Hello,

Our university group works on indoor mapping and navigation. We need a small two-wheeled robot that steers by the difference between its wheel speeds and carries a spinning laser scanner (a lidar). We will build about ten a year for our own experiments and lab classes. The scanner has to be ours as well: students will change its optics and its firmware, so a sealed unit is no use to us.

It runs on smooth indoor floors. It must fit through a 250 mm gap, pass under shelves 200 mm up, and turn on the spot in a lane 300 mm wide. Please keep it under 1 kg. It should drive at 0.2 m/s or more and run for half an hour on a charge. One 1:12 ramp joins two of our rooms, and the robot must go up and down it without falling over. For some tests we strap a 250 g power bank to the front.

The scanner should see all round, at least five times a second, from 0.2 m to 6 m, with no part of the robot in view.

Our software runs on a Raspberry Pi 4 B (85 x 56 mm, holes on 58 x 49 mm), which you must carry. We swap its memory card between experiments, so that must not mean taking the robot apart. The battery should charge in place from our 12 V adapters (5.5 x 2.1 mm plug) and come out with a screwdriver. People will lift the robot by the scanner and stand it upside down on the bench, so it has to bear its own weight that way.

This comes out of a teaching budget, so it should be a cheap product. Our workshop has mills, lathes, a laser cutter, sheet metal tools and several kinds of 3D printer, and the usual outside firms supply mouldings, castings, circuit boards and catalogue parts.

Regards,
The mapping group

---

**What the lane, the shelf and the ramp ask**

The lane allows a sweep of 150 mm about the turning centre. Car steering loses at once: with a 100 mm wheelbase and 35 degrees of lock, the rear axle's middle runs on a radius of 100 / tan 35 = 143 mm, and the outer rear wheel sweeps about 255. Two driven wheels near the middle of a round body turn within little more than their own width.

The ramp is 4.8 degrees. With the power bank the robot may weigh 1.05 kg, so the slope pulls with 1.05 x 9.81 / 12 = 0.86 N. Lifted by its scanner, the robot hangs about 10 N on everything between head and decks. Upside down, the same load runs the other way.

**Two round decks, with the battery ahead of the axle**

Two 140 mm decks, 5 thick, stand 40 apart on nylon standoffs. The motors and battery hang under the lower one, the controller lies between the decks, and the computer sits on top with the scanner above it. One larger deck would be lower, but the shelf leaves height for two, and two small ones stay well inside the circle that the wheels sweep.

The 68 mm wheels run outside the decks on a 200 mm track, which makes the robot 224 wide. The motors lie in line with a gap of 52 between their ends. Closing that gap would make the robot narrower, but the 43 mm battery leaves through it. The battery sits ahead of the motors, over the rear of the caster, where its weight helps to hold the nose down. To change it, one pulls its plug, undoes two screws, lowers the cradle 2 mm, slides it 11.5 back off the caster and draws it down.

**Keeping it off its back**

The caster is 48 ahead of the axle. I estimate the centre of mass at 4 ahead of the axle and 72 high, to be checked on a balance. The nose then lifts at 9.81 x 4 / 72 = 0.5 m/s², so the firmware must hold starts, and stops in reverse, to 0.3.

A second caster behind would stop the tipping. At the foot of the ramp, though, the two casters would bridge the corner and hang the drive wheels about 2 mm in the air. A skid that normally clears the floor avoids this. It stands 47 behind the axle and 4 above the floor, and touches when the nose has risen 5.0 degrees. That is just over the ramp's 4.8, and under the atan(4 / 38) = 6.0 at which the robot would overbalance.

**Driving the wheels**

The slope and some rolling drag need about 1.1 N, or 1.1 x 0.034 / 2 = 0.02 N m at each wheel. The 20 mm gear motors are rated at 0.16 on 12 V, and I allow 0.10 on this battery. Their 12 V windings turn at 140 x 7.4 / 12 = 86 rpm on two lithium cells, which is 0.31 m/s unloaded. Stalled on a full 8.4 V pack, each draws 1.6 x 8.4 / 12 = 1.1 A, within the 1.2 A of the motor bridges. A resettable fuse cuts off a jammed motor.

Inline skate wheels are cheap, and their bearing seats give a true bore. A turned aluminium adapter fills the inner seat and grips the motor's shaft. A disc sits in the outer seat, and three screws through the wheel's bore clamp its web between them.

The wheel overhangs. With half the bare robot's weight on it, the bending moment where the shaft's flat begins is 3.9 N x 22 mm = 86 N mm. On a section modulus of about 5.2 mm³ that gives 17 MPa, or 34 doubled for the notch, where even mild steel endures about 150. The motor holders are solid PETG with a 5 mm end wall.

**A scanner that students can open**

Laser and lens look out side by side, 33.5 apart. With a 12 mm lens, a target at 0.2 m shifts the spot by 33.5 x 12 / 200 = 2.0 mm, inside the 3.2 mm half-length of the sensor's row. At 6 m the shift is only 0.07 mm, so far range depends on focus and stiffness. One carrier therefore holds laser, lens and sensor.

A motor directly under the head would be simpler, but the middle is needed. Slip rings wear, so power crosses between two flat coils and data returns as infrared light through the hollow hub. A thin 30 x 37 x 4 bearing leaves room for this. The motor stands 44 to the front and drives the head by a round rubber belt at 68.6 / 14 = 4.9 to 1. The 220 mm belt is stretched to 235, so it needs no tensioner. Fifteen teeth under the rotor pass an optical fork, and one of them is narrower to mark zero.

For 5.5 turns a second the motor runs at 1,620 rpm. Its rated 1.2 mN m becomes 5.9 at the head, against friction that I estimate at 5. That is a thin margin.

Feet 15 high and posts 35 high lift the scanner clear of the computer's sockets and put the scan plane at 167, above every lead outside the head.

**Reaching the memory card**

The computer stands on 5 mm spacers with its card toward the front. The front foot of the scanner is in the way, so it has a hollow. The card slides 12 mm forward into it and drops through a 16 x 22 window in the upper deck.

**Making ten a year**

No mould pays at this number. Laser-cut sheet would do for plain decks, but these also need blind holes for threaded inserts and shallow pockets that locate the feet, so they are printed in PLA. PETG serves for the holders, cradle, skid and cable clip, which are knocked or flexed. The scanner's thin frame, its cover and its small fittings are nylon powder prints, and the frame's bearing seat is bored afterwards. The rotor and pulley must run true, so they are turned from acetal.

**Supply and leads**

The pack holds 7.4 V x 1 Ah = 7.4 Wh, and half an hour at 9 W takes 4.5. The controller is to carry the charger, a balancer for the two cells and a 5 V, 3 A converter for the computer. The main switch sits on its rear edge, beside the USB socket. The battery's plug goes up through a window in the lower deck into a socket under the board. Motor leads rise through two smaller windows. Three USB leads run behind the decks, and a clip holds the feed lead.

**Order of assembly**

Motors, wheels, skid, controller and caster go on the lower deck first. The upper deck is fitted out loose with computer, feet and posts, then screwed down. The scanner is built on the bench and held by four screws. The battery goes in last, from below.

**Check against the brief**

- Width: met, 224 mm of 250. Height: met, 176 mm of 200.
- Turning in 300 mm: met. The tyres sweep about 114 from the centre, and the leads about 107.
- Mass: 0.8 kg estimated, to be weighed.
- Speed: met by calculation, 0.31 x 6.4 / 7.4 = 0.27 m/s on a nearly flat battery, about 0.25 loaded.
- Running time: met by calculation, 7.4 / 9 = 0.8 h with a new pack.
- Ramp: met for not falling over, but not cleanly. The nose lifts on slopes over about 3 degrees, so nose-first the robot climbs leaning on its skid (its weight then falls 5 behind the axle, the skid 45) and the scan tilts. It should keep its nose downhill, so climb in reverse and come down forwards. In reverse the skid leads, and clears the foot of the ramp by only about 0.2 mm, so it may rub there. Before release the axle must move back until the centre of mass lies over 72 / 12 = 6 ahead, and the skid be shortened.
- Power bank: met for balance. It moves the centre of mass to about 23 ahead of the axle, well behind the caster. The nylon posts that hold its strap are to be tested.
- All-round view: met, at 167 with all outside the head below 158; strap the power bank below that too. Five scans a second: to be tested, because of the thin torque margin.
- Range: 0.2 m met by geometry; 6 m to be tested, with any wobble of the single bearing.
- Computer: met, on its 58 x 49 mm holes. Battery change: met, two screws free it. Charging in place: the 5.5 x 2.1 mm socket is drawn, but the charger's circuit must still be designed.
- Memory card: its path is clear, but the reach of a finger between the decks is to be tested.
- Lifting by the scanner and standing on it: a straight 10 N puts 10 / (4 x 5) = 0.5 MPa on the posts' nylon studs, which bear about 50. Bending while it is turned over must be worked out, then tested on the first robot.
- Cost: not costed; parts and boards must be priced before release.

Other weak spots: the gearbox's plain bushes carry the overhung wheels and will wear: their life must be worked out. There is no bumper or stop button, only the main switch, whose lever lies 34 inside the decks' rim, too deep for a hurried hand; a stop button at the rim must be added. The clip and its lead lie across the computer's lower USB ports and must move. The laser is invisible, at 785 nm, where Class 1 allows a steady beam only about 0.39 x 10^(0.002 x 85) = 0.58 mW. A 3 mW module would give five times that, so the one fitted is held to 0.5 mW by its own circuit. Its eye safety must still be assessed before classes use it, and the 6 m range tested on this sixth of the light.

design.py (build123d, millimetres) builds the pieces and their assembly, and ends with product, the parts list, where each made piece names the folder of its shop programs. Its other words: bodies: what moves as one, the first standing still; joins: how the copies of a body hold; joints: a tree, each at 0 in the pose drawn; couples: gears, screws, belts and cables; rolls: how it runs on the floor; cables: drawn only; order: each copy with the way it comes from, and how far; show: about six seconds of the product at work; along: threaded on before the wire is fixed; yearly: how many are made in a year; spec: the ratings, loads, sizes and flows of such a product; drives: what moves each axis; tools: tool points with their payload; unit: two parts of one bought reducer or screw. Part 1 of 3:

FILE: design.py
"""Differential drive lidar robot: two printed decks, two skate wheels, a ball caster, a computer and a spinning lidar.

x runs along the axle, the caster is at the front (-y), and the robot's left is +x.
"""
import math

from build123d import *


UP = (Align.CENTER, Align.CENTER, Align.MIN)
DOWN = (Align.CENTER, Align.CENTER, Align.MAX)
SIDES = (1, -1)  # left, right
LEAD_IN = 0.4

# Fasteners
M3_CLEAR, M25_CLEAR, M2_CLEAR, ST22_CLEAR = 3.4, 2.9, 2.4, 2.6
PILOT_29, PILOT_22 = 2.3, 1.7  # for thread-forming screws 2.9 and 2.2
INSERT_L = 4
INSERT_M3, INSERT_M25 = 4, 3.5  # holes for heat-set inserts
STANDOFF_AF, STANDOFF_THREAD = 5.5, 8

# Wheels: inline skate wheels with two seats for 608 bearings
TRACK = 200
WHEEL_D, WHEEL_W = 68, 24
AXLE_Y, AXLE_Z = -2, WHEEL_D / 2
TYRE_CROWN = (17, 13)  # half axes of the tread's ellipse
TYRE_SEAM, SIDEWALL_STEP = (0.15, 0.8), 0.7  # the mould's seam round the crown, and how far each flat sidewall lies below the hub's rim
HUB_D, HUB_BORE, HUB_BOSS_D, HUB_DISH = 43, 17, 27, 1.5
ANCHOR_D, ANCHOR_W = 49, 6  # the ring that keys the tyre
SEAT_D, SEAT_DEPTH = 22, 7
SPOKES, WINDOW_R0, WINDOW_R1, WINDOW_ANGLE = 5, 14.5, 19, 23
WEB = WHEEL_W - 2 * SEAT_DEPTH

# Wheel adapter and clamp disc
ADAPTER_D, ADAPTER_L = SEAT_D - 0.1, 12
CLAMP_R, CLAMP_SCREWS, CLAMP_ANGLE = 6.25, 3, 60
SET_SCREW_AT, SET_SCREW_L = 2.5, 8
DISC_T, DISC_BORE = 3, 5.5

# Gear motor, 20 mm, with a 4 mm D shaft
MOTOR_D, GEARBOX_L, MOTOR_L = 20, 19, 44
MOTOR_FLATS = 15.4
MOTOR_BOSS_D, MOTOR_BOSS_H, MOTOR_HOLES = 7, 0.6, 15
SHAFT_D, SHAFT_FLAT, SHAFT_L = 4, 3.5, 18
GEAR_RATIO = 100
ENCODER_T, MAGNET_D, MAGNET_T = 1.6, 9.6, 2.5

# Decks
DECK_D, DECK_T, DECK_GAP = 140, 5, 40
LOWER_Z = 46
LOWER_TOP = LOWER_Z + DECK_T
UPPER_Z = LOWER_TOP + DECK_GAP
UPPER_TOP = UPPER_Z + DECK_T
DECK_POSTS = [(sx * 34.5, sy * 43) for sx in SIDES for sy in SIDES]
WIRE_WINDOW, WIRE_WINDOW_X = (9, 19), 27.5
PLUG_WINDOW, PLUG_WINDOW_Y = (32, 30), 6  # under the controller, for the battery's plug and two fingers
CARD_WINDOW, CARD_WINDOW_Y, CARD_ROOM_H = (16, 22), -39, 5  # under the computer and the front foot, for the memory card and a finger
FOOT_SINK, FOOT_PLAY = 1, 0.25  # pockets that locate the lidar's feet

# Motor holder
HOLDER_END, HOLDER_L, HOLDER_W, HOLDER_T, HOLDER_R = 80, 40, 30, 5, 1.5
HOLDER_WALL = 5  # it carries the overhung wheel
HOLDER_CHEEK, HOLDER_CHEEK_H, HOLDER_RELIEF = 2, 13.5, 9
HOLDER_CHEEK_L = (21, 11)  # at the flange, at the lower edge
HOLDER_HOLES_X, HOLDER_HOLES_Y = (45, 61), 12
AXLE_DROP = LOWER_Z - AXLE_Z
MOTOR_FACE = HOLDER_END - HOLDER_WALL

# Ball caster
CASTER_Y, CASTER_HOLES, CASTER_H = -50, 41, 21
CASTER_BALL, CASTER_RIM_D, CASTER_EAR_D, CASTER_T = 15, 28.5, 8, 1
CASTER_EARS = [(s * CASTER_HOLES / 2, CASTER_Y) for s in SIDES]

# Battery, two 803040 cells, in its cradle under the lower deck. It is short enough to slide back between the motors, off the caster
BATTERY, BATTERY_Y = (43, 30, 17), -28.5
PAD, PAD_R, PAD_SQUEEZE = (36, 20, 4), 3, 1.4
CRADLE_T, CRADLE_W, CRADLE_PLAY, CRADLE_LIP, CRADLE_EAR_T = 2, 11, 0.4, 5, 2.4
CRADLE_DEPTH = BATTERY[2] + PAD[2] - PAD_SQUEEZE
CRADLE_SCREW_X, CRADLE_SCREW_Y, CRADLE_SLIDE = 28.5, -32, 11.5

# Rear skid. It meets the floor at more tilt than a 1:12 ramp asks, and well before the robot, with its leads on, would overbalance
SKID_Y, SKID_GAP, SKID_R = 45, 4, 6
SKID_W, SKID_ROOT, SKID_FLANGE, SKID_SCREWS, SKID_SLOT = 10, 18, (36, 4.4), 28, (24, 6)

BOARD_T = 1.6
CONTROL_W, CONTROL_FRONT, CONTROL_REAR, CONTROL_RADII = 55, -55.5, 31, (10, 6)
CONTROL_HOLES = CASTER_EARS + [(s * 24, 16) for s in SIDES]
CONTROL_HOLE_D = 3.2
CONTROL_SPACER, CONTROL_COLLAR = 8, 4
CONTROL_Z = LOWER_TOP + CONTROL_SPACER
CONTROL_TOP = CONTROL_Z + BOARD_T

# JST wire-to-board sockets: width, depth, height. Pin 1 lies at each socket's own -x.
PH2, PH4, XH2, VH4 = (5.9, 4.5, 6), (9.9, 4.5, 6), (7.4, 5.8, 7), (15.8, 8.5, 9.4)
ZH3, ZH4, ZH6 = (6, 3.5, 4.5), (7.5, 3.5, 4.5), (10.5, 3.5, 4.5)
ZH2_SIDE, ZH6_SIDE, ZH7_SIDE = (6, 3.7, 6), (12, 3.7, 6), (13.5, 3.7, 6)
ZH_PITCH, PH_PITCH, XH_PITCH, VH_PITCH = 1.5, 2, 2.5, 3.96
SOCKET_WALL, SOCKET_FLOOR, PLUG_PROUD = 0.55, 1.2, 2
PLUG_TIGHT = 0.03  # a plug is so much wider than its socket, whose walls grip it
MOTOR_SOCKETS = [(5.8, -51.8), (-11, -46)]  # left, right
ENCODER_SOCKETS = [(22.3, -25), (-22.3, -25)]
SPARE_SOCKETS = [(-22.3, y) for y in (-43, -37, -31)]
AUX_SOCKET, SERIAL_SOCKET = (13, -51.8), (-11, -51.8)
BATTERY_SOCKET, FEED_SOCKET = (3.5, 5), (-15, 19)  # the battery's hangs under the board
JACK_X, CONTROL_USB_X = 15.5, 2
JACK = (9, 14.4, 11)  # barrel socket 5.5 x 2.1
MAIN_SWITCH, MAIN_SWITCH_X, SWITCH_LEVER = (9, 4, 4.5), -14, (2, 4, 2)
JACK_PIN_Y, JACK_PINS, JACK_PIN_D = CONTROL_REAR - 13.2, [(0, 0), (0, 6), (-4.7, 3)], 1.6
VH_PIN_OFFSET, VH_PIN_D = 0.55, 1.7
MICRO_USB, MICRO_SHELL = (7.5, 5.6, 2.6), (6.85, 1.8, 4.5)  # USB micro-B socket, and the plug's shell in it

# Computer: Raspberry Pi 4 B. Places on it count from the corner beside its power socket.
PI, PI_HOLE_D, PI_HOLE_EDGE, PI_PATTERN = (85, 56, 1.4), 2.7, 3.5, (58, 49)
PI_FRONT, PI_SPACER, PI_SLEEVE = -35, 5, 8
PI_Z = UPPER_TOP + PI_SPACER
PI_TOP = PI_Z + PI[2]
PI_HOLES = [(s * PI_PATTERN[1] / 2, PI_FRONT + PI_HOLE_EDGE + k * PI_PATTERN[0]) for k in (0, 1) for s in SIDES]
PI_PORT_FACE, PI_USB2_AT, PI_USB3_AT, PI_NETWORK_AT = 87.5, 9, 27, 45.75
PI_POWER_AT, PI_HDMI_AT, PI_AUDIO_AT, PI_SIDE_FACE = 11.2, (26, 39.5), 54, -1.2
PI_HEADER_AT, HEADER_PITCH, HEADER_PIN = (32.5, 52.5), 2.54, 0.64
USB_STACK, USB_PORTS_Z = (17.5, 14.5, 16), (4, 12.5)
USB_A_SHELL, USB_A_DEPTH, USB_TONGUE = (12, 4.5), 9.5, (12, 11, 1.8)  # USB type A
USB_C_SOCKET, USB_C_SHELL = (8.9, 7.4, 3.2), (8.3, 2.5, 6.2)  # USB type C
USB_A_GRIP, MICRO_GRIP, RELIEF_L, USB_CABLE_D = (16, 8, 20), (10.5, 6.5, 15), 8, 3.4
RELIEF_GROOVES, RELIEF_GROOVE = 3, (0.8, 0.35)  # width, depth
ELBOW_GRIP, ELBOW_GAP = (16, 6.5, 8), 0.6

# Lidar feet and posts
LIDAR_Y = -1.5
LIDAR_HOLES = [(s * 28, 28) for s in SIDES] + [(s * 20, -42) for s in SIDES]
POSTS = [(x, LIDAR_Y + y) for x, y in LIDAR_HOLES]
FOOT_H, POST_L, POST_STUD = 15, 35, 6
FOOT_PILOT_L, REAR_CHIN = 9.5, 10
FRONT_FOOT, FRONT_FOOT_R = (49, 9.5), 3
TROUGH = (29, 7, 8)
STEP_W, STEP_OUT, STEP_H, STEP_HOLE_D, STEP_HOLE_AT = 37, 15.5, 6, 2, 10
REAR_BASE, REAR_BASE_X, REAR_FOOT_W = (9.5, 10.5, 2), 5.25, 7.5
REAR_SCREW_X = 4

# Cable clip, in one of the two holes behind the computer; its y counts toward its mouth
CLIP_HOLES = [(s * 21, 58) for s in SIDES]
CLIP_W, CLIP_STEM, CLIP_Z, CLIP_BORE, CLIP_WALL = 7.5, 4.6, 9, 3.6, 1.2
CLIP_THROAT, CLIP_MOUTH = (6, 2.8), (10, 4)  # where, and how wide

# Lidar frame; z counts from its underside
FRAME_Z = UPPER_TOP + FOOT_H + POST_L
FRAME_H, FRAME_WALL = 6, 2
FRAME_REAR, FRAME_CORNER, FRAME_CORNER_R = 35, 31.8, 4.5
FRAME_FLANK = ((34.5, 0), (25.5, -40), (10, -58))
POST_BOSS_D, POST_SINK_D, POST_SINK = 8, 6, 0.6
SPIN_MOTOR_Y, SPIN_MOTOR_D, SPIN_MOTOR_L, SPIN_MOTOR_SEAT = -44, 32, 17.5, 1.2
SPIN_BOSS_D, SPIN_BOSS_H, SPIN_SHAFT_D, SPIN_SHAFT_L, SPIN_HOLES, SPIN_SINK = 6.2, 1.7, 2, 10.5, 24, 1.3
SPIN_CAP_H, SPIN_SEAM = 1.5, 0.3  # the motor's crimped end cap
KNURL_D, KNURL_L, KNURL_TEETH = 2.1, 3.5, 12

# Lidar spindle: ball bearing 6706, retainer, angle ring and coils
BEARING_BORE, BEARING_D, BEARING_W, BEARING_BALL, BEARING_BALLS = 30, 37, 4, 1.6, 24
BEARING_INNER_D, BEARING_OUTER_BORE, BEARING_AT = 32.4, 34.6, 0.5
SHOULDER_BORE, BEARING_BOSS_D = 35.2, 49
BEARING_PROUD = 0.1  # each ring stands so far out of its seat, so that retainer and angle ring clamp it
RETAINER_D, RETAINER_T, RETAINER_R, RETAINER_SCREWS = 48, 2, 21.3, 3
RING_T, RING_SCREW_R, RING_BORE, RING_PILOT_H = 1.7, 10.1, 7, 1.5
RING_SCREW_ANGLES = (65, 180, -65)  # uneven, so that the zero tooth fits one way only
TEETH, TOOTH_R, TOOTH_T, TOOTH_H = 15, 15.5, 0.8, 3
COIL_D, COIL_BORE, COIL_T, COIL_LEAD_R = 15, 7, 1.7, 2.5
FORK, FORK_GAP, FORK_FLOOR = (4.5, 2.6, 2.9), 2, 0.5

# Lidar base board and the USB adapter under it, from the head's axis
BASE_W, BASE_FRONT, BASE_REAR, BASE_R = 52, -27, 26, 4
BASE_DROP = 7  # from the frame's underside to the board's
BASE_HOLES = [(sx * 22, sy * 16.5) for sx in SIDES for sy in SIDES]
BASE_BOSS_D, BASE_HOLE_D = 6, 2.4
LINK_SOCKET, SPIN_SOCKET = (3.5, BASE_REAR - ZH7_SIDE[2] / 2), (-2.5, -11)
LINK_LOOP = (12, 6)  # how far the link lead runs out behind its plugs, and the radius at which it turns back
USB_BOARD, USB_BOARD_SPACER, ADAPTER_USB_X = (30, 46, 1.2), 5, 18.5
USB_BOARD_AT = ((BASE_W - USB_BOARD[0]) / 2, BASE_REAR - USB_BOARD[1] / 2)

# Lidar rotor, belt and pulley; the rotor's z counts from the bearing's underside
ROTOR_Z = FRAME_Z + BEARING_AT
ROTOR_D, ROTOR_UNDER, ROTOR_STEP, ROTOR_H = 69.2, 6.2, 9.9, 11.5
ROTOR_BORE, ROTOR_SHOULDER_D, ROTOR_SEAT_D = 12, 32, BEARING_BORE - 0.02
BELT_D, BELT_AT, GROOVE_R = 2, 8.2, 1.1
ROTOR_PITCH_D, PULLEY_PITCH_D = 68.6, 14
PULLEY_D, PULLEY_H, PULLEY_BORE, PULLEY_LEAD_IN = 16, 5, SPIN_SHAFT_D, 0.3
PULLEY_RECESS = (5, 12, 0.6)  # inner and outer diameter, depth
PULLEY_GROOVE_AT = BELT_AT - ROTOR_UNDER

# Lidar head; its +x is the way that it looks, and z counts from the rotor's top
HEAD_ANGLE = -50
HEAD_D, HEAD_H, HEAD_WALL, HEAD_EDGE_R = 70, 19.6, 2, 1
COVER_BORE = HEAD_D - 2 * HEAD_WALL
SPIGOT_D, SPIGOT_H = COVER_BORE - 0.4, ROTOR_H - ROTOR_STEP
COVER_SCREW_R, COVER_SCREW_ANGLES, COVER_POST_D, COVER_SINK_D, COVER_SINK = 28.5, (0, 135, -135), 8, 5.6, 3
BADGE_D, BADGE_GROOVE = 30, (1, 0.4)
BEAM_Z, LASER_Y, LENS_Y = 9, -18, 15.5
LASER_HOLE_D, SIGHT = 8, (16, 10)
CARRIER_X, CARRIER_L, CARRIER_T, CARRIER_WALL = 8, 13, 3, 1.9
CARRIER_SCREWS = [(17.7, -7), (17.7, 4)]
LASER_D, LASER_L, LENS_D, LENS_L, SENSOR = 6, 12, 8, 9, (1.6, 12, 10)
SENSOR_ROW, FOCUS_PLAY, OPTICS_LEDGE = 6.4, 0.6, 0.5  # the lens is slid into focus, then glued
HEAD_BOARD_D, HEAD_BOARD_EDGE, HEAD_BOARD_T, HEAD_BOARD_HOLE_D = 62, 4.5, 1, 2.7
HEAD_BOARD_HOLES = [(0, s * 25) for s in SIDES]
LASER_SOCKET, SENSOR_SOCKET = (-9, LASER_Y + 1), (-9, LENS_Y - 1)


def polar(r, angle):
    return r * math.cos(math.radians(angle)), r * math.sin(math.radians(angle))


def circle_of(r, count, start=0):
    return [polar(r, start + k * 360 / count) for k in range(count)]


def ways(count, pitch):
    """Where a socket's pins lie along its x, from pin 1."""
    return [(k - (count - 1) / 2) * pitch for k in range(count)]


def on_plane(points, z):
    return [(x, y, z) for x, y in points]


CLAMP_HOLES = circle_of(CLAMP_R, CLAMP_SCREWS, CLAMP_ANGLE)
HOLDER_HOLES = [(s * x, AXLE_Y + sy * HOLDER_HOLES_Y) for s in SIDES for x in HOLDER_HOLES_X for sy in SIDES]
HOLDER_BOLT = (HOLDER_HOLES_X[1], AXLE_Y + HOLDER_HOLES_Y)  # this one screw goes in from above, into a nut
HOLDER_INSERTS = [at for at in HOLDER_HOLES if at != HOLDER_BOLT]
CRADLE_HOLES = [(s * CRADLE_SCREW_X, CRADLE_SCREW_Y) for s in SIDES]
SKID_HOLES = [(0, SKID_Y + s * SKID_SCREWS / 2) for s in SIDES]
DECK_INSERTS = HOLDER_INSERTS + CRADLE_HOLES + SKID_HOLES
FOOT_SCREWS = [(x + math.copysign(REAR_SCREW_X, x), y) for x, y in POSTS[:2]] + POSTS[2:]
RETAINER_HOLES = circle_of(RETAINER_R, RETAINER_SCREWS, 90)
RING_HOLES = [polar(RING_SCREW_R, a) for a in RING_SCREW_ANGLES]
COVER_HOLES = [polar(COVER_SCREW_R, a) for a in COVER_SCREW_ANGLES]
SPIN_MOTOR_HOLES = [(s * SPIN_HOLES / 2, SPIN_MOTOR_Y) for s in SIDES]
ROTOR_TAPPED = COVER_HOLES + CARRIER_SCREWS + HEAD_BOARD_HOLES  # M2.5, through the disc


# ---------------------------------------------------------------- chassis

def make_lower_deck():
    with BuildPart() as deck:
        Cylinder(DECK_D / 2, DECK_T, align=UP)
        chamfer(deck.edges().filter_by(GeomType.CIRCLE), LEAD_IN)
        with BuildSketch():
            with Locations([(s * WIRE_WINDOW_X, AXLE_Y) for s in SIDES]):
                RectangleRounded(*WIRE_WINDOW, 0.5)
            with Locations((0, PLUG_WINDOW_Y)):
                RectangleRounded(*PLUG_WINDOW, 4)
            with Locations(DECK_POSTS + CONTROL_HOLES + [HOLDER_BOLT]):
                Circle(M3_CLEAR / 2)
            with Locations(HOLDER_INSERTS):
                Circle(3.2 / 2)
        extrude(amount=DECK_T, mode=Mode.SUBTRACT)
        with Locations(DECK_INSERTS):  # inserts, set from below
            Cylinder(INSERT_M3 / 2, INSERT_L, align=UP, mode=Mode.SUBTRACT)
    return deck.part


def front_foot_outline():
    """The bar under the front posts with its round step, about the middle between the posts."""
    with BuildSketch() as outline:
        with BuildLine():
            arc = ThreePointArc((-STEP_W / 2, -FRONT_FOOT[1] / 2), (0, -STEP_OUT), (STEP_W / 2, -FRONT_FOOT[1] / 2))
            Line(arc @ 1, arc @ 0)
        make_face()
        RectangleRounded(*FRONT_FOOT, FRONT_FOOT_R)
    return outline.sketch


def make_upper_deck():
    front_pocket = offset(front_foot_outline(), FOOT_PLAY)
    with BuildPart() as deck:
        Cylinder(DECK_D / 2, DECK_T, align=UP)
        chamfer(deck.edges().filter_by(GeomType.CIRCLE), LEAD_IN)
        with BuildSketch(Plane.XY.offset(DECK_T)):
            with Locations((0, POSTS[2][1])):
                add(front_pocket)
            with Locations([(x + math.copysign(REAR_BASE_X, x), y) for x, y in POSTS[:2]]):
                Rectangle(REAR_BASE[0] + 2 * FOOT_PLAY, REAR_BASE[1] + 2 * FOOT_PLAY)
            with Locations(CLIP_HOLES[0]):
                Rectangle(CLIP_W + 2 * FOOT_PLAY, CLIP_STEM + 2 * FOOT_PLAY)
        extrude(amount=-FOOT_SINK, mode=Mode.SUBTRACT)
        with BuildSketch():
            with Locations((0, CARD_WINDOW_Y)):
                RectangleRounded(*CARD_WINDOW, 2)
        extrude(amount=DECK_T, mode=Mode.SUBTRACT)
        with Locations(on_plane(CLIP_HOLES, DECK_T)):
            Hole(ST22_CLEAR / 2)
        with Locations(on_plane(DECK_POSTS + FOOT_SCREWS, DECK_T)):
            Hole(M3_CLEAR / 2)
        with Locations(on_plane(PI_HOLES, DECK_T)):  # inserts
            CounterBoreHole(M25_CLEAR / 2, INSERT_M25 / 2, INSERT_L)
    return deck.part


def make_front_foot():
    posts = [(x, 0) for x, _ in POSTS[2:]]
    outline = front_foot_outline()
    with BuildPart() as foot:
        with BuildSketch(Plane.XY.offset(-FOOT_SINK)):
            add(outline)
        extrude(amount=FOOT_SINK + STEP_H)
        with BuildSketch():
            RectangleRounded(*FRONT_FOOT, FRONT_FOOT_R)
        extrude(amount=FOOT_H)
        with Locations((0, 0, FOOT_H)):
            Box(*TROUGH, align=DOWN, mode=Mode.SUBTRACT)
        with BuildSketch(Plane.XY.offset(-FOOT_SINK)):  # the memory card is drawn out into this hollow, and then down through the deck
            with Locations((0, CARD_WINDOW_Y - POSTS[2][1])):
                RectangleRounded(*CARD_WINDOW, 2)
        extrude(amount=FOOT_SINK + CARD_ROOM_H, mode=Mode.SUBTRACT)
        with Locations((0, -STEP_HOLE_AT, STEP_H)):
            Hole(STEP_HOLE_D / 2, 1)
        with Locations(on_plane(posts, FOOT_H)):
            CounterBoreHole(M3_CLEAR / 2, INSERT_M3 / 2, INSERT_L, POST_STUD + 0.5)
        with Locations(on_plane(posts, -FOOT_SINK)):
            Cylinder(PILOT_29 / 2, FOOT_PILOT_L, align=UP, mode=Mode.SUBTRACT)
    return foot.part


def make_rear_foot():
    """A neck that leans in over the computer's edge. The post stands on x = 0, and +x is outward."""
    nose, inner, chin = -4.2, REAR_BASE_X - REAR_BASE[0] / 2, REAR_CHIN
    with BuildPart() as foot:
        with BuildSketch(Plane.XZ) as neck:
            Polygon((inner, 0), (8.8, 0), (5, FOOT_H), (nose, FOOT_H), (nose, chin), (inner - 1.2, chin), (inner, chin - 1.8), align=None)
            fillet(neck.vertices().group_by(Axis.Y)[-1].sort_by(Axis.X)[-1], 3)
        extrude(amount=REAR_FOOT_W / 2, both=True)
        with Locations((REAR_BASE_X, 0, -FOOT_SINK)):
            Box(REAR_BASE[0], REAR_BASE[1], REAR_BASE[2] + FOOT_SINK, align=UP)
        with Locations((0, 0, FOOT_H)):
            CounterBoreHole(M3_CLEAR / 2, INSERT_M3 / 2, INSERT_L, POST_STUD + 0.5)
        with Locations((REAR_SCREW_X, 0, -FOOT_SINK)):
            Cylinder(PILOT_29 / 2, FOOT_PILOT_L, align=UP, mode=Mode.SUBTRACT)
    return foot.part


def make_cable_clip():
    """A ring on a stem, with two jaws that taper to a throat and flare again. z = 0 lies on the deck's top."""
    (throat_y, throat), (mouth_y, mouth) = CLIP_THROAT, CLIP_MOUTH
    way = [(0, CLIP_BORE / 2), (throat_y, throat / 2), (mouth_y, mouth / 2)]
    with BuildPart() as clip:
        with BuildSketch(Plane.YZ):
            with Locations((0, -FOOT_SINK)):
                Rectangle(CLIP_STEM, FOOT_SINK + CLIP_Z, align=(Align.CENTER, Align.MIN))
            with Locations((0, CLIP_Z)):
                Circle(CLIP_BORE / 2 + CLIP_WALL)
                Polygon(*[(y, -z - CLIP_WALL) for y, z in way], *[(y, z + CLIP_WALL) for y, z in way[::-1]], align=None)
                Polygon(*[(y, -z) for y, z in way], *way[::-1], align=None, mode=Mode.SUBTRACT)
                Circle(CLIP_BORE / 2, mode=Mode.SUBTRACT)
        extrude(amount=CLIP_W / 2, both=True)
        with Locations((0, 0, -FOOT_SINK)):
            Cylinder(PILOT_22 / 2, 6.2, align=UP, mode=Mode.SUBTRACT)
    return clip.part


def make_motor_holder():
    """A flange with an end wall and two cheeks. z = 0 lies on the deck's underside, x = 0 is the outer end."""
    half, holes = HOLDER_W / 2, [(x - HOLDER_END, s * HOLDER_HOLES_Y) for x in HOLDER_HOLES_X for s in SIDES]
    with BuildPart() as holder:
        Box(HOLDER_L, HOLDER_W, HOLDER_T, align=(Align.MAX, Align.CENTER, Align.MAX))
        with BuildSketch(Plane.XZ):
            Polygon((0, 0), (-HOLDER_CHEEK_L[0], 0), (-HOLDER_CHEEK_L[0], -HOLDER_T), (-HOLDER_CHEEK_L[1], -HOLDER_CHEEK_H), (0, -HOLDER_CHEEK_H), align=None)
        extrude(amount=half, both=True)
        fillet(holder.edges().filter_by(Axis.Z).group_by(Axis.X)[-1], HOLDER_R)
        with Locations((-HOLDER_WALL, 0, -HOLDER_T)):
            Box(HOLDER_L, HOLDER_W - 2 * HOLDER_CHEEK, HOLDER_CHEEK_H, align=(Align.MAX, Align.CENTER, Align.MAX), mode=Mode.SUBTRACT)
        with BuildSketch(Plane.YZ.offset(-HOLDER_WALL)):  # saddle for the gearbox
            with Locations((0, -AXLE_DROP)):
                Circle(MOTOR_D / 2 + 0.3)
        extrude(amount=-HOLDER_L, mode=Mode.SUBTRACT)
        with BuildSketch(Plane.YZ):
            with Locations((0, -AXLE_DROP)):
                Ellipse(half - HOLDER_CHEEK, MOTOR_D / 2 - 1)
        extrude(amount=-HOLDER_WALL)
        with Locations(Plane.YZ):
            with Locations((0, -AXLE_DROP)):
                Hole(MOTOR_BOSS_D / 2 + 0.15, HOLDER_WALL)
            with Locations([(s * MOTOR_HOLES / 2, -AXLE_DROP) for s in SIDES]):
                Hole(M25_CLEAR / 2, HOLDER_WALL)
        with Locations(holes):
            Hole(M3_CLEAR / 2)
        with Locations(on_plane(holes, -HOLDER_T)):  # room for the screw heads and a nut driver
            Box(HOLDER_RELIEF, HOLDER_RELIEF, HOLDER_CHEEK_H, align=DOWN, mode=Mode.SUBTRACT)
    return holder.part


def make_battery_cradle():
    """A stirrup with two ears and two lips. z = 0 lies on the deck's underside, and y = 0 between the screws."""
    long, wide, pack_y = BATTERY[0] + 2 * CRADLE_PLAY, BATTERY[1] + 2 * CRADLE_PLAY, BATTERY_Y - CRADLE_SCREW_Y
    with BuildPart() as cradle:
        Box(long + 2 * CRADLE_T, CRADLE_W, CRADLE_DEPTH + CRADLE_T, align=DOWN)
        with Locations((0, pack_y, -CRADLE_DEPTH - CRADLE_T)):
            Box(CRADLE_W, wide + 2 * CRADLE_T, CRADLE_T + CRADLE_LIP, align=UP)
        with BuildSketch():
            RectangleRounded(2 * CRADLE_SCREW_X + 9, CRADLE_W, 3)
        extrude(amount=-CRADLE_EAR_T)
        with Locations((0, pack_y)):
            Box(long, wide, CRADLE_DEPTH, align=DOWN, mode=Mode.SUBTRACT)
        with Locations([(s * CRADLE_SCREW_X, 0) for s in SIDES]):
            Hole(M3_CLEAR / 2)
    return cradle.part


def make_rear_skid():
    """A tapered leg with a round toe, under a flange. z = 0 lies on the deck's underside."""
    (long, thick), toe = SKID_FLANGE, SKID_GAP + SKID_R - LOWER_Z
    with BuildPart() as skid:
        with BuildSketch(Plane.YZ):
            with BuildLine():
                arc = ThreePointArc((-SKID_R, toe), (0, toe - SKID_R), (SKID_R, toe))
                Polyline(arc @ 1, (SKID_ROOT / 2, -thick), (long / 2, -thick), (long / 2, 0), (-long / 2, 0), (-long / 2, -thick), (-SKID_ROOT / 2, -thick), arc @ 0)
            make_face()
            with Locations((0, (toe - thick) / 2)):
                SlotOverall(*SKID_SLOT, rotation=90, mode=Mode.SUBTRACT)
        extrude(amount=SKID_W / 2, both=True)
        with Locations([(0, s * SKID_SCREWS / 2) for s in SIDES]):
            Hole(M3_CLEAR / 2)
    return skid.part


def make_battery_pad():
    with BuildPart() as pad:
        with BuildSketch():
            RectangleRounded(PAD[0], PAD[1], PAD_R)
        extrude(amount=PAD[2])
    return pad.part


def make_battery():
    with BuildPart() as pack:
        Box(*BATTERY, align=UP)
        fillet(pack.edges(), 3)
    return pack.part


# ---------------------------------------------------------------- wheel drives

def make_wheel_adapter():
    """Bored for the 4 mm D shaft, and turned for the wheel's 608 seat. z = 0 faces the motor."""
    with BuildPart() as adapter:
        Cylinder(ADAPTER_D / 2, ADAPTER_L, align=UP)
        Hole(SHAFT_D / 2)
        chamfer(adapter.edges().filter_by(GeomType.CIRCLE), LEAD_IN)
        with Locations(CLAMP_HOLES):
            Hole(3 / 2)
        with BuildSketch(Plane.YZ):
            with Locations((0, SET_SCREW_AT)):
                Circle(3 / 2)
        extrude(amount=ADAPTER_D / 2, mode=Mode.SUBTRACT)
    return adapter.part


def make_clamp_disc():
    with BuildPart() as disc:
        Cylinder(ADAPTER_D / 2, DISC_T, align=UP)
        chamfer(disc.edges().filter_by(GeomType.CIRCLE), LEAD_IN)
        Hole(DISC_BORE / 2)
        with Locations(CLAMP_HOLES):
            Hole(M3_CLEAR / 2)
    return disc.part


def make_wheel_hub():
    side, rim = WHEEL_W / 2, WINDOW_R1 + 0.5
    half = [(HUB_BORE / 2, WEB / 2), (SEAT_D / 2, WEB / 2), (SEAT_D / 2, side - 1), (SEAT_D / 2 + 0.5, side - 0.5), (HUB_BOSS_D / 2, side - 0.5),
            (HUB_BOSS_D / 2 + 0.5, side - HUB_DISH), (rim, side - HUB_DISH), (rim + 1, side), (HUB_D / 2, side), (HUB_D / 2, ANCHOR_W / 2), (ANCHOR_D / 2, ANCHOR_W / 2)]
    middle = (WINDOW_R0 + WINDOW_R1) / 2
    with BuildSketch() as window:
        with BuildLine():
            ends = [polar(middle + 0.7, s * (WINDOW_ANGLE + 3)) for s in SIDES]
            ThreePointArc(ends[0], (WINDOW_R1, 0), ends[1])
            ThreePointArc(ends[1], (WINDOW_R0, 0), ends[0])
        make_face()
        fillet(window.vertices(), 0.9)
    with BuildPart() as hub:
        with BuildSketch(Plane.XZ):
            Polygon(*[(r, -z) for r, z in half], *half[::-1], align=None)
        revolve(axis=Axis.Z)
        with BuildSketch():
            with PolarLocations(0, SPOKES):
                add(window.sketch)
            with PolarLocations(middle, SPOKES, start_angle=180 / SPOKES):
                SlotOverall(WINDOW_R1 - WINDOW_R0, 2.6)
        extrude(amount=side, both=True, mode=Mode.SUBTRACT)
    return hub.part


def make_tyre():
    with BuildPart() as tyre:
        with BuildSketch(Plane.XZ):
            with Locations((WHEEL_D / 2 - TYRE_SEAM[0] - TYRE_CROWN[0], 0)):
                Ellipse(*TYRE_CROWN)
            Rectangle(WHEEL_D / 2, TYRE_SEAM[1], align=(Align.MIN, Align.CENTER))
            Rectangle(2 * WHEEL_D, WHEEL_W - 2 * SIDEWALL_STEP, mode=Mode.INTERSECT)
            Rectangle(HUB_D, 2 * WHEEL_W, mode=Mode.SUBTRACT)
            Rectangle(ANCHOR_D, ANCHOR_W, mode=Mode.SUBTRACT)
        revolve(axis=Axis.Z)
    return tyre.part


def make_gear_motor_case():
    """The gearbox's face lies on z = 0, and its two M2.5 holes along y."""
    with BuildPart() as case:
        Cylinder(MOTOR_D / 2, GEARBOX_L, align=DOWN)
        with BuildSketch(Plane.XY.offset(-GEARBOX_L)):
            Circle(MOTOR_D / 2 - 0.2)
            Rectangle(MOTOR_FLATS, MOTOR_D, mode=Mode.INTERSECT)
        extrude(amount=GEARBOX_L - MOTOR_L)
        Cylinder(MOTOR_BOSS_D / 2, MOTOR_BOSS_H, align=UP)
        Hole(2.05 / 2)
        with Locations((0, 0, MOTOR_BOSS_H)):
            Cylinder(SHAFT_D / 2 + 0.02, 9, align=DOWN, mode=Mode.SUBTRACT)
        with Locations([(0, s * MOTOR_HOLES / 2) for s in SIDES]):
            Cylinder(2.5 / 2, 4, align=DOWN, mode=Mode.SUBTRACT)
    return case.part


def make_gear_motor_shaft():
    with BuildPart() as shaft:
        with Locations((0, 0, SHAFT_L)):
            Cylinder(SHAFT_D / 2 - 0.01, SHAFT_L + 8.3, align=DOWN)
        chamfer(shaft.edges().sort_by(Axis.Z)[-1], 0.3)
        with Locations((SHAFT_FLAT - SHAFT_D / 2, 0, 3)):
            Box(SHAFT_D, SHAFT_D, SHAFT_L, align=(Align.MIN, Align.CENTER, Align.MIN), mode=Mode.SUBTRACT)
    return shaft.part


def make_gear_motor_rotor():
    """The armature's shaft with the encoder's magnet disc."""
    end = MOTOR_L + ENCODER_T + 1 + MAGNET_T
    with BuildPart() as rotor:
        with Locations((0, 0, -end)):
            Cylinder(1, end - 8.5, align=UP)
            Cylinder(MAGNET_D / 2, MAGNET_T, align=UP)
    return rotor.part


def make_encoder_board():
    """Two Hall sensors, a quarter turn apart, and a tab for the socket at +x, which hangs down in the robot."""
    with BuildPart() as board:
        with BuildSketch():
            Circle(MOTOR_D / 2)
            Rectangle(AXLE_DROP - 1, 12, align=(Align.MIN, Align.CENTER))
            Circle(2, mode=Mode.SUBTRACT)
        extrude(amount=-ENCODER_T)
        with Locations((0, 0, -ENCODER_T)):
            with PolarLocations(MAGNET_D / 2 + 1.6, 2, start_angle=135, angular_range=180):
                Box(1.5, 4, 3, align=DOWN)
    return board.part


def make_caster_housing():
    """A pressed cup with a rolled rim and two ears; the floor is z = 0."""
    rim, under = CASTER_RIM_D / 2, CASTER_H - CASTER_T
    with BuildPart() as housing:
        with BuildSketch(Plane.XY.offset(under)):
            with BuildLine():
                for s in SIDES:
                    CenterArc((s * CASTER_HOLES / 2, 0), CASTER_EAR_D / 2, 0, 360)
                CenterArc((0, 0), rim + 0.5, 0, 360)
            make_hull()
            Circle(rim - 1.5, mode=Mode.SUBTRACT)
            with Locations([(s * CASTER_HOLES / 2, 0) for s in SIDES]):
                Circle(M3_CLEAR / 2, mode=Mode.SUBTRACT)
        extrude(amount=CASTER_T)
        with BuildSketch(Plane.XZ):
            with BuildLine():
                Polyline((0, 4), (7.5, 4))
                ThreePointArc((7.5, 4), (11.3, 7), (rim - 1.3, 12))
                Polyline((rim - 1.3, 12), (rim - 0.6, under), (rim, CASTER_H))
                ThreePointArc((rim, CASTER_H), (rim - 0.9, CASTER_H + 0.8), (rim - 1.8, CASTER_H))
                Polyline((rim - 1.8, CASTER_H), (11.5, 15), (10, 15))
                ThreePointArc((10, 15), (5.5, 18.3), (0, 19.5))
                Line((0, 19.5), (0, 4))
            make_face()
        revolve(axis=Axis.Z)
        with Locations((0, 0, CASTER_BALL / 2)):
            Sphere(CASTER_BALL / 2 + 0.04, mode=Mode.SUBTRACT)
    return housing.part


def make_caster_ball():
    with BuildPart() as ball:
        Sphere(CASTER_BALL / 2)
    return ball.part


# ---------------------------------------------------------------- lidar

def frame_outline():
    waist, cheek, nose = FRAME_FLANK
    with BuildSketch() as outline:
        with BuildLine():
            ThreePointArc((-FRAME_CORNER, FRAME_CORNER), (0, FRAME_REAR), (FRAME_CORNER, FRAME_CORNER))
            flank = ThreePointArc((FRAME_CORNER, FRAME_CORNER), waist, cheek)
            taper = TangentArc(cheek, nose, tangent=flank % 1)
            mirror([flank, taper], Plane.YZ)
            TangentArc(nose, (-nose[0], nose[1]), tangent=taper % 1)
        make_face()
        fillet(outline.vertices().group_by(Axis.Y)[-1], FRAME_CORNER_R)
    return outline.sketch


def make_lidar_frame():
    """A tray, open below, with the seats of bearing and motor."""
    outline = frame_outline()
    room = offset(outline, -FRAME_WALL)
    with BuildPart() as frame:
        extrude(outline, amount=FRAME_H, dir=(0, 0, 1))
        chamfer(frame.edges().group_by(Axis.Z)[-1], LEAD_IN)
        with BuildSketch():
            add(room)
            Circle(BEARING_BOSS_D / 2, mode=Mode.SUBTRACT)
            with Locations(LIDAR_HOLES):
                Circle(POST_BOSS_D / 2, mode=Mode.SUBTRACT)
            with Locations((0, SPIN_MOTOR_Y)):
                Circle(SPIN_MOTOR_D / 2 + FRAME_WALL, mode=Mode.SUBTRACT)
            Rectangle(FRAME_WALL, -2 * SPIN_MOTOR_Y, mode=Mode.SUBTRACT)
            Rectangle(2 * FRAME_REAR, FRAME_WALL, mode=Mode.SUBTRACT)
        extrude(amount=FRAME_H - FRAME_WALL, dir=(0, 0, 1), mode=Mode.SUBTRACT)
        with BuildSketch():
            with Locations((0, SPIN_MOTOR_Y)):
                Circle(SPIN_MOTOR_D / 2 + 0.3)
                Rectangle(SPIN_MOTOR_D - 4, SPIN_MOTOR_D, align=(Align.CENTER, Align.MAX))
        extrude(amount=SPIN_MOTOR_SEAT, mode=Mode.SUBTRACT)
        Cylinder(BEARING_BOSS_D / 2 + 0.5, BEARING_AT + BEARING_PROUD, align=UP, mode=Mode.SUBTRACT)
        with Locations(on_plane(BASE_HOLES, BOARD_T - BASE_DROP)):
            Cylinder(BASE_BOSS_D / 2, BASE_DROP - BOARD_T + FRAME_H - FRAME_WALL, align=UP)
            Cylinder(PILOT_22 / 2, 9.5, align=UP, mode=Mode.SUBTRACT)
        with Locations((0, 0, BEARING_AT + BEARING_PROUD)):  # seat of the 6706 bearing, H7
            Cylinder(BEARING_D / 2, BEARING_W - BEARING_PROUD, align=UP, mode=Mode.SUBTRACT)
            Cone(BEARING_D / 2 + LEAD_IN, BEARING_D / 2, LEAD_IN, align=UP, mode=Mode.SUBTRACT)
        Hole(SHOULDER_BORE / 2)
        with Locations(RETAINER_HOLES):
            Hole(PILOT_22 / 2)
        with Locations((0, SPIN_MOTOR_Y)):
            Hole(SPIN_BOSS_D / 2 + 0.15)
        with Locations(on_plane(SPIN_MOTOR_HOLES, FRAME_H)):
            CounterBoreHole(M2_CLEAR / 2, 2.25, SPIN_SINK)
        with Locations(on_plane(LIDAR_HOLES, FRAME_H)):
            CounterBoreHole(M3_CLEAR / 2, POST_SINK_D / 2, POST_SINK)
    return frame.part


def make_bearing_retainer():
    with BuildPart() as retainer:
        Cylinder(RETAINER_D / 2, RETAINER_T, align=UP)
        Hole(SHOULDER_BORE / 2)
        with Locations(RETAINER_HOLES):
            Hole(ST22_CLEAR / 2)
    return retainer.part


def make_lidar_rotor():
    end = BEARING_PROUD
    with BuildPart() as rotor:
        with BuildSketch(Plane.XZ):
            Polygon((ROTOR_BORE / 2 + LEAD_IN, end), (ROTOR_SEAT_D / 2 - LEAD_IN, end), (ROTOR_SEAT_D / 2, end + LEAD_IN), (ROTOR_SEAT_D / 2, BEARING_W),
                    (ROTOR_SHOULDER_D / 2, BEARING_W), (ROTOR_SHOULDER_D / 2, ROTOR_UNDER), (ROTOR_D / 2, ROTOR_UNDER), (ROTOR_D / 2, ROTOR_STEP),
                    (SPIGOT_D / 2, ROTOR_STEP), (SPIGOT_D / 2, ROTOR_H - LEAD_IN), (SPIGOT_D / 2 - LEAD_IN, ROTOR_H), (ROTOR_BORE / 2, ROTOR_H), (ROTOR_BORE / 2, end + LEAD_IN), align=None)
            with Locations(((ROTOR_PITCH_D - BELT_D) / 2, BELT_AT)):
                SlotOverall(4 * GROOVE_R, 2 * GROOVE_R, align=(Align.MIN, Align.CENTER), mode=Mode.SUBTRACT)
        revolve(axis=Axis.Z)
        with Locations(ROTOR_TAPPED + RING_HOLES):
            Hole(2.5 / 2)
    return rotor.part


def make_angle_ring():
    """It clamps the bearing's inner ring and carries the turning coil. One narrow tooth marks zero. z = 0 lies on the bearing's inner ring."""
    pitch = 360 / TEETH
    with BuildPart() as ring:
        Cylinder(ROTOR_SHOULDER_D / 2, RING_T, align=DOWN)
        Cylinder(ROTOR_BORE / 2 - 0.15, RING_PILOT_H, align=UP)
        chamfer(ring.edges().sort_by(Axis.Z)[-1], 0.3)
        with BuildSketch(Plane.XY.offset(-RING_T)):
            Circle(TOOTH_R + TOOTH_T / 2)
            Circle(TOOTH_R - TOOTH_T / 2, mode=Mode.SUBTRACT)
            with PolarLocations(TOOTH_R, TEETH, start_angle=pitch / 2):
                Rectangle(3 * TOOTH_T, math.pi * TOOTH_R / TEETH, mode=Mode.SUBTRACT)
            with PolarLocations(TOOTH_R, 1, start_angle=pitch / 4):
                Rectangle(3 * TOOTH_T, math.pi * TOOTH_R / TEETH, mode=Mode.SUBTRACT)
        extrude(amount=-TOOTH_H)
        Hole(RING_BORE / 2)
        with Locations(RING_HOLES):
            Hole(M25_CLEAR / 2)
    return ring.part


def make_head_cover():
    """z = 0 lies on the rotor's top; the skirt reaches down over its spigot."""
    top = HEAD_H - SPIGOT_H
    with BuildPart() as cover:
        with Locations((0, 0, -SPIGOT_H)):
            Cylinder(HEAD_D / 2, HEAD_H, align=UP)
            fillet(cover.edges().sort_by(Axis.Z)[-1], HEAD_EDGE_R)
            Cylinder(COVER_BORE / 2, HEAD_H - HEAD_WALL, align=UP, mode=Mode.SUBTRACT)
        with BuildSketch():
            with Locations([Rot(0, 0, a) * Pos(COVER_SCREW_R, 0) for a in COVER_SCREW_ANGLES]):
                Circle(COVER_POST_D / 2)
                Rectangle(COVER_BORE / 2 + 0.5 - COVER_SCREW_R, COVER_POST_D / 2, align=(Align.MIN, Align.CENTER))
        extrude(amount=top - HEAD_WALL)
        with Locations(on_plane(COVER_HOLES, top)):
            CounterBoreHole(M25_CLEAR / 2, COVER_SINK_D / 2, COVER_SINK)
        with BuildSketch(Plane.XY.offset(top)):
            Circle((BADGE_D + BADGE_GROOVE[0]) / 2)
            Circle((BADGE_D - BADGE_GROOVE[0]) / 2, mode=Mode.SUBTRACT)
        extrude(amount=-BADGE_GROOVE[1], mode=Mode.SUBTRACT)
        with BuildSketch(Plane.YZ):
            with Locations((LASER_Y, BEAM_Z)):
                Circle(LASER_HOLE_D / 2)
            with Locations((LENS_Y, BEAM_Z)):
                RectangleRounded(*SIGHT, 4)
        extrude(amount=HEAD_D / 2, mode=Mode.SUBTRACT)
    return cover.part


def make_optics_carrier():
    """It keeps laser and lens at their distance. z = 0 lies on the rotor's top."""
    barrels = ((LASER_Y, LASER_D), (LENS_Y, LENS_D))
    with BuildPart() as carrier:
        with BuildSketch(Plane.YZ.offset(CARRIER_X)):
            with Locations((LASER_Y, 0)):
                Rectangle(LENS_Y - LASER_Y, CARRIER_T, align=(Align.MIN, Align.MIN))
            for y, d in barrels:
                with Locations((y, 0)):
                    Rectangle(d + 2 * CARRIER_WALL, BEAM_Z, align=(Align.CENTER, Align.MIN))
                with Locations((y, BEAM_Z)):
                    Circle(d / 2 + CARRIER_WALL)
                    Circle(d / 2 - OPTICS_LEDGE, mode=Mode.SUBTRACT)
        extrude(amount=CARRIER_L)
        for (y, d), depth in zip(barrels, (LASER_L - 2, LENS_L + FOCUS_PLAY)):
            with Locations(Plane.YZ.offset(CARRIER_X + CARRIER_L) * Pos(y, BEAM_Z)):
                Cylinder(d / 2 + 0.1, depth, align=DOWN, mode=Mode.SUBTRACT)
                Cone(d / 2 + 0.1, d / 2 + 0.1 + LEAD_IN, LEAD_IN, align=DOWN, mode=Mode.SUBTRACT)
        with Locations(CARRIER_SCREWS):
            Hole(M25_CLEAR / 2)
    return carrier.part


def make_motor_pulley():
    inner, outer, depth = PULLEY_RECESS
    with BuildPart() as pulley:
        with BuildSketch(Plane.XZ):
            Polygon((PULLEY_BORE / 2 + PULLEY_LEAD_IN, 0), (PULLEY_D / 2, 0), (PULLEY_D / 2, PULLEY_H), (PULLEY_BORE / 2, PULLEY_H), (PULLEY_BORE / 2, PULLEY_LEAD_IN), align=None)
            with Locations(((PULLEY_PITCH_D - BELT_D) / 2, PULLEY_GROOVE_AT)):
                SlotOverall(4 * GROOVE_R, 2 * GROOVE_R, align=(Align.MIN, Align.CENTER), mode=Mode.SUBTRACT)
            with Locations((inner / 2, PULLEY_H)):
                Rectangle((outer - inner) / 2, depth, align=(Align.MIN, Align.MAX), mode=Mode.SUBTRACT)
        revolve(axis=Axis.Z)
    return pulley.part


def make_belt():
    """The rotor turns about the origin, the pulley at +x."""
    r1, r2, span = ROTOR_PITCH_D / 2, PULLEY_PITCH_D / 2, -SPIN_MOTOR_Y
    a = math.asin((r1 - r2) / span)
    top1, top2 = (r1 * math.sin(a), r1 * math.cos(a)), (span + r2 * math.sin(a), r2 * math.cos(a))
    with BuildPart() as belt:
        with BuildLine() as middle:
            Line(top1, top2)
            ThreePointArc(top2, (span + r2, 0), (top2[0], -top2[1]))
            Line((top2[0], -top2[1]), (top1[0], -top1[1]))
            ThreePointArc((top1[0], -top1[1]), (-r1, 0), top1)
        with BuildSketch(Plane(origin=(*top1, 0), z_dir=(math.cos(a), -math.sin(a), 0))):
            Circle(BELT_D / 2)
        sweep(path=middle.wire())
    return belt.part


def make_lidar_motor():
    with BuildPart() as motor:
        Cylinder(SPIN_MOTOR_D / 2, SPIN_MOTOR_L, align=DOWN)
        fillet(motor.edges().filter_by(GeomType.CIRCLE), 0.8)
        with BuildSketch(Plane.XY.offset(SPIN_CAP_H - SPIN_MOTOR_L)):
            Circle(SPIN_MOTOR_D / 2)
            Circle(SPIN_MOTOR_D / 2 - SPIN_SEAM, mode=Mode.SUBTRACT)
        extrude(amount=SPIN_SEAM, mode=Mode.SUBTRACT)
        Cylinder(SPIN_BOSS_D / 2, SPIN_BOSS_H, align=UP)
        with Locations((0, 0, SPIN_BOSS_H)):
            Cylinder(SPIN_SHAFT_D / 2 + 0.02, SPIN_MOTOR_L, align=DOWN, mode=Mode.SUBTRACT)
        with Locations([(s * SPIN_HOLES / 2, 0) for s in SIDES]):
            Cylinder(2 / 2, 3.5, align=DOWN, mode=Mode.SUBTRACT)
    return motor.part


def make_lidar_motor_shaft():
    with BuildPart() as shaft:
        with Locations((0, 0, SPIN_SHAFT_L)):
            Cylinder(SPIN_SHAFT_D / 2, SPIN_SHAFT_L + SPIN_MOTOR_L - SPIN_BOSS_H - 0.05, align=DOWN)
        chamfer(shaft.edges().sort_by(Axis.Z)[-1], 0.2)
        with BuildSketch(Plane.XY.offset(SPIN_SHAFT_L - 0.5)):  # the knurl that bites into the pulley
            with PolarLocations(KNURL_D / 2 - 0.15, KNURL_TEETH):
                RegularPolygon(0.15, 3)
        extrude(amount=-KNURL_L)
    return shaft.part


def bearing_ring(bore, outside):
    with BuildPart() as ring:
        with BuildSketch(Plane.XZ) as section:
            with Locations(((bore + outside) / 4, BEARING_W / 2)):
                Rectangle((outside - bore) / 2, BEARING_W)
            chamfer(section.vertices(), 0.22)
            with Locations(((BEARING_BORE + BEARING_D) / 4, BEARING_W / 2)):
                Circle(BEARING_BALL * 0.52, mode=Mode.SUBTRACT)
        revolve(axis=Axis.Z)
    return ring.part


def make_bearing_outer_ring():
    return bearing_ring(BEARING_OUTER_BORE, BEARING_D)


def make_bearing_inner_ring():
    return bearing_ring(BEARING_BORE, BEARING_INNER_D)

def make_bearing_balls():
    pitch = (BEARING_BORE + BEARING_D) / 4
    with BuildPart() as balls:
        with BuildSketch(Plane.XZ):  # the cage
            with Locations((pitch, BEARING_W / 2 + 0.35)):
                Rectangle(0.5, 1.3)
        revolve(axis=Axis.Z)
        with Locations(on_plane(circle_of(pitch, BEARING_BALLS), BEARING_W / 2)):
            Sphere(BEARING_BALL / 2)
    return balls.part


def make_power_coil():
    with BuildPart() as coil:
        Cylinder(COIL_D / 2, COIL_T, align=UP)
        Hole(COIL_BORE / 2)
    return coil.part


def make_optical_fork():
    with BuildPart() as fork:
        Box(*FORK, align=UP)
        with Locations((0, 0, FORK_FLOOR)):
            Box(FORK_GAP, FORK[1], FORK[2], align=UP, mode=Mode.SUBTRACT)
    return fork.part


def make_laser_module():
    with BuildPart() as laser:
        Cylinder(LASER_D / 2, LASER_L, align=UP)
        with Locations((0, 0, LASER_L)):
            Cylinder(1.5, 1, align=DOWN, mode=Mode.SUBTRACT)
    return laser.part


def make_lens():
    with BuildPart() as lens:
        Cylinder(LENS_D / 2, LENS_L + 1, align=UP)
        fillet(lens.edges().sort_by(Axis.Z)[-1], 0.9)
    return lens.part


def make_line_sensor():
    """Its light-sensitive row lies at x = 0 and looks along +x."""
    with BuildPart() as sensor:
        Box(*SENSOR, align=(Align.MAX, Align.CENTER, Align.CENTER))
        Box(0.8, SENSOR_ROW, 1.4, align=(Align.MIN, Align.CENTER, Align.CENTER))
    return sensor.part


# ---------------------------------------------------------------- circuit boards

def make_controller_board():
    with BuildPart() as board:
        with BuildSketch() as outline:
            with Locations((0, CONTROL_FRONT)):
                Rectangle(CONTROL_W, CONTROL_REAR - CONTROL_FRONT, align=(Align.CENTER, Align.MIN))
            fillet(outline.vertices().group_by(Axis.Y)[0], CONTROL_RADII[0])
            fillet(outline.vertices().group_by(Axis.Y)[-1], CONTROL_RADII[1])
            with Locations(CONTROL_HOLES):
                Circle(CONTROL_HOLE_D / 2, mode=Mode.SUBTRACT)
            with Locations([(JACK_X + x, JACK_PIN_Y + y) for x, y in JACK_PINS]):
                Circle(JACK_PIN_D / 2, mode=Mode.SUBTRACT)
            with Locations([(BATTERY_SOCKET[0] - VH_PIN_OFFSET, BATTERY_SOCKET[1] + y) for y in ways(4, VH_PITCH)]):
                Circle(VH_PIN_D / 2, mode=Mode.SUBTRACT)
        extrude(amount=BOARD_T)
    return board.part


def make_lidar_base_board():
    with BuildPart() as board:
        with BuildSketch():
            with Locations((0, BASE_FRONT)):
                RectangleRounded(BASE_W, BASE_REAR - BASE_FRONT, BASE_R, align=(Align.CENTER, Align.MIN))
            with Locations(BASE_HOLES):
                Circle(BASE_HOLE_D / 2, mode=Mode.SUBTRACT)
        extrude(amount=BOARD_T)
    return board.part


def make_lidar_head_board():
    with BuildPart() as board:
        with BuildSketch():
            Circle(HEAD_BOARD_D / 2)
            with Locations((HEAD_BOARD_EDGE, 0)):
                Rectangle(HEAD_BOARD_D, HEAD_BOARD_D, align=(Align.MIN, Align.CENTER), mode=Mode.SUBTRACT)
            with Locations(COVER_HOLES):
                Circle(COVER_POST_D / 2 + 0.7, mode=Mode.SUBTRACT)
            with Locations(HEAD_BOARD_HOLES):
                Circle(HEAD_BOARD_HOLE_D / 2, mode=Mode.SUBTRACT)
        extrude(amount=HEAD_BOARD_T)
    return board.part


def make_lidar_usb_adapter():
    """Its serial chip hangs underneath."""
    with BuildPart() as board:
        with BuildSketch():
            RectangleRounded(USB_BOARD[0], USB_BOARD[1], 2)
            with Locations([(x - USB_BOARD_AT[0], y - USB_BOARD_AT[1]) for x, y in BASE_HOLES[:2]]):
                Circle(BASE_HOLE_D / 2, mode=Mode.SUBTRACT)
        extrude(amount=USB_BOARD[2])
        Box(5, 5, 1, align=DOWN)
    return board.part


# ---------------------------------------------------------------- computer

def make_computer_board():
    with BuildPart() as board:
        with BuildSketch():
            RectangleRounded(PI[0], PI[1], 3, align=Align.MIN)
            with Locations((PI_HOLE_EDGE, PI_HOLE_EDGE)):
                with GridLocations(*PI_PATTERN, 2, 2, align=Align.MIN):
                    Circle(PI_HOLE_D / 2, mode=Mode.SUBTRACT)
        extrude(amount=PI[2])
    return board.part


def block(long, wide, high, edge=0.2):
    """A chip or a shield on a board."""
    with BuildPart() as body:
        Box(long, wide, high, align=UP)
        chamfer(body.edges().group_by(Axis.Z)[-1], edge)
    return body.part


def make_processor():
    with BuildPart() as chip:
        Box(15, 15, 1.4, align=UP)
        add(block(12.5, 12.5, 2.4, 0.6))
    return chip.part


def make_memory_chip():
    return block(10, 14.5, 1)


def make_radio_shield():
    return block(10.5, 13, 1.6)


def make_interface_chip():
    return block(7, 7, 0.9)


def make_card_slot():
    """The micro SD slot, with its card standing out at -x."""
    with BuildPart() as slot:
        with Locations((2, 0)):
            Box(11.5, 12, 1.4, align=UP)
        with Locations((0, 0, 0.3)):
            Box(15, 11, 0.8, align=UP)
    return slot.part


def make_ribbon_socket():
    with BuildPart() as socket:
        Box(3, 22, 5.5, align=UP)
        with Locations((0.4, 0, 1.5)):
            Box(0.8, 17, 4, align=UP, mode=Mode.SUBTRACT)
    return socket.part


def make_header_body():
    with BuildPart() as body:
        Box(20 * HEADER_PITCH, 2 * HEADER_PITCH, 2.1, align=UP)
        with GridLocations(HEADER_PITCH, HEADER_PITCH, 20, 2):
            Box(HEADER_PIN - PLUG_TIGHT, HEADER_PIN, 2.1, align=UP, mode=Mode.SUBTRACT)
    return body.part


def make_header_pins():
    """2 x 20 square pins at 2.54."""
    with BuildPart() as pins:
        Box(19 * HEADER_PITCH, HEADER_PITCH, 0.4, align=UP)
        with GridLocations(HEADER_PITCH, HEADER_PITCH, 20, 2):
            Box(HEADER_PIN, HEADER_PIN, 8.5, align=UP)
    return pins.part


def make_network_socket():
    """RJ45. Its mouth lies on x = 0."""
    with BuildPart() as socket:
        Box(21.3, 16, 13.5, align=(Align.MAX, Align.CENTER, Align.MIN))
        with BuildSketch(Plane.YZ):
            with Locations((0, 8)):
                Rectangle(11.8, 7)
            with Locations((0, 3.2)):
                Rectangle(6, 3)
        extrude(amount=-14, mode=Mode.SUBTRACT)
    return socket.part


def make_usb_socket():
    """Two USB-A ports, one above the other. Their mouths lie on x = 0."""
    with BuildPart() as socket:
        Box(*USB_STACK, align=(Align.MAX, Align.CENTER, Align.MIN))
        fillet(socket.edges().filter_by(Axis.X).group_by(Axis.Z)[-1], 0.6)
        with Locations([(0, 0, z) for z in USB_PORTS_Z]):
            Box(USB_A_DEPTH, *USB_A_SHELL, align=(Align.MAX, Align.CENTER, Align.CENTER), mode=Mode.SUBTRACT)
        with Locations([(-1, 0, z) for z in USB_PORTS_Z]):
            Box(USB_TONGUE[0], USB_TONGUE[1] - PLUG_TIGHT, USB_TONGUE[2], align=(Align.MAX, Align.CENTER, Align.MIN), mode=Mode.SUBTRACT)
        with Locations([(-4.5, s * USB_STACK[1] / 2, z) for s in SIDES for z in USB_PORTS_Z]):  # the side springs
            Box(6, 0.6, 2.4, mode=Mode.SUBTRACT)
    return socket.part


def make_usb_tongue():
    with BuildPart() as tongue:
        Box(*USB_TONGUE, align=(Align.MIN, Align.CENTER, Align.MIN))
    return tongue.part


def port(size, shell):
    """A small metal socket that lies on z = 0, with its mouth on y = 0 looking along -y."""
    with BuildPart() as socket:
        Box(*size, align=(Align.CENTER, Align.MIN, Align.MIN))
        fillet(socket.edges().filter_by(Axis.Y).group_by(Axis.Z)[-1], 0.7)
        with BuildSketch(Plane.XZ):
            with Locations((0, size[2] / 2)):
                RectangleRounded(shell[0], shell[1], 0.8)
        extrude(amount=-shell[2], mode=Mode.SUBTRACT)
    return socket.part


def make_usb_c_socket():
    return port(USB_C_SOCKET, USB_C_SHELL)


def make_micro_usb_socket():
    return port(MICRO_USB, MICRO_SHELL)


def make_hdmi_socket():
    return port((6.6, 7.5, 3), (5.8, 2.2, 5))


def make_audio_socket():
    with BuildPart() as socket:
        Box(7, 12.5, 6, align=(Align.CENTER, Align.MIN, Align.MIN))
        with BuildSketch(Plane.XZ):
            with Locations((0, 3)):
                Circle(2.9)
        extrude(amount=2.5)
        with Locations(Plane.XZ.offset(2.5) * Pos(0, 3)):
            Hole(3.6 / 2, 13)
    return socket.part


# ---------------------------------------------------------------- sockets and plugs

def wire_socket(size):
    """A shrouded header, open toward +z, with a keyway in its +y wall."""
    wide, deep, high = size
    with BuildPart() as socket:
        Box(wide, deep, high, align=UP)
        with Locations((0, 0, SOCKET_FLOOR)):
            Box(wide - 2 * SOCKET_WALL, deep - 2 * SOCKET_WALL, high, align=UP, mode=Mode.SUBTRACT)
        with Locations((0, deep / 2, high / 2)):
            Box(1.2, deep, high, align=UP, mode=Mode.SUBTRACT)
    return socket.part


def wire_plug(size):
    """The crimp housing for that header, where it sits in it, with its key and collar."""
    wide, deep, high = size
    with BuildPart() as plug:
        with Locations((0, 0, SOCKET_FLOOR)):
            Box(wide - 2 * SOCKET_WALL + PLUG_TIGHT, deep - 2 * SOCKET_WALL, high - SOCKET_FLOOR + PLUG_PROUD, align=UP)
        with Locations((0, deep / 4, high / 2 + 0.3)):
            Box(1, deep / 2, high / 2 + PLUG_PROUD - 0.3, align=UP)
        with Locations((0, 0, high + PLUG_PROUD)):
            Box(wide, deep - 2 * SOCKET_WALL, 0.8, align=DOWN)
    return plug.part
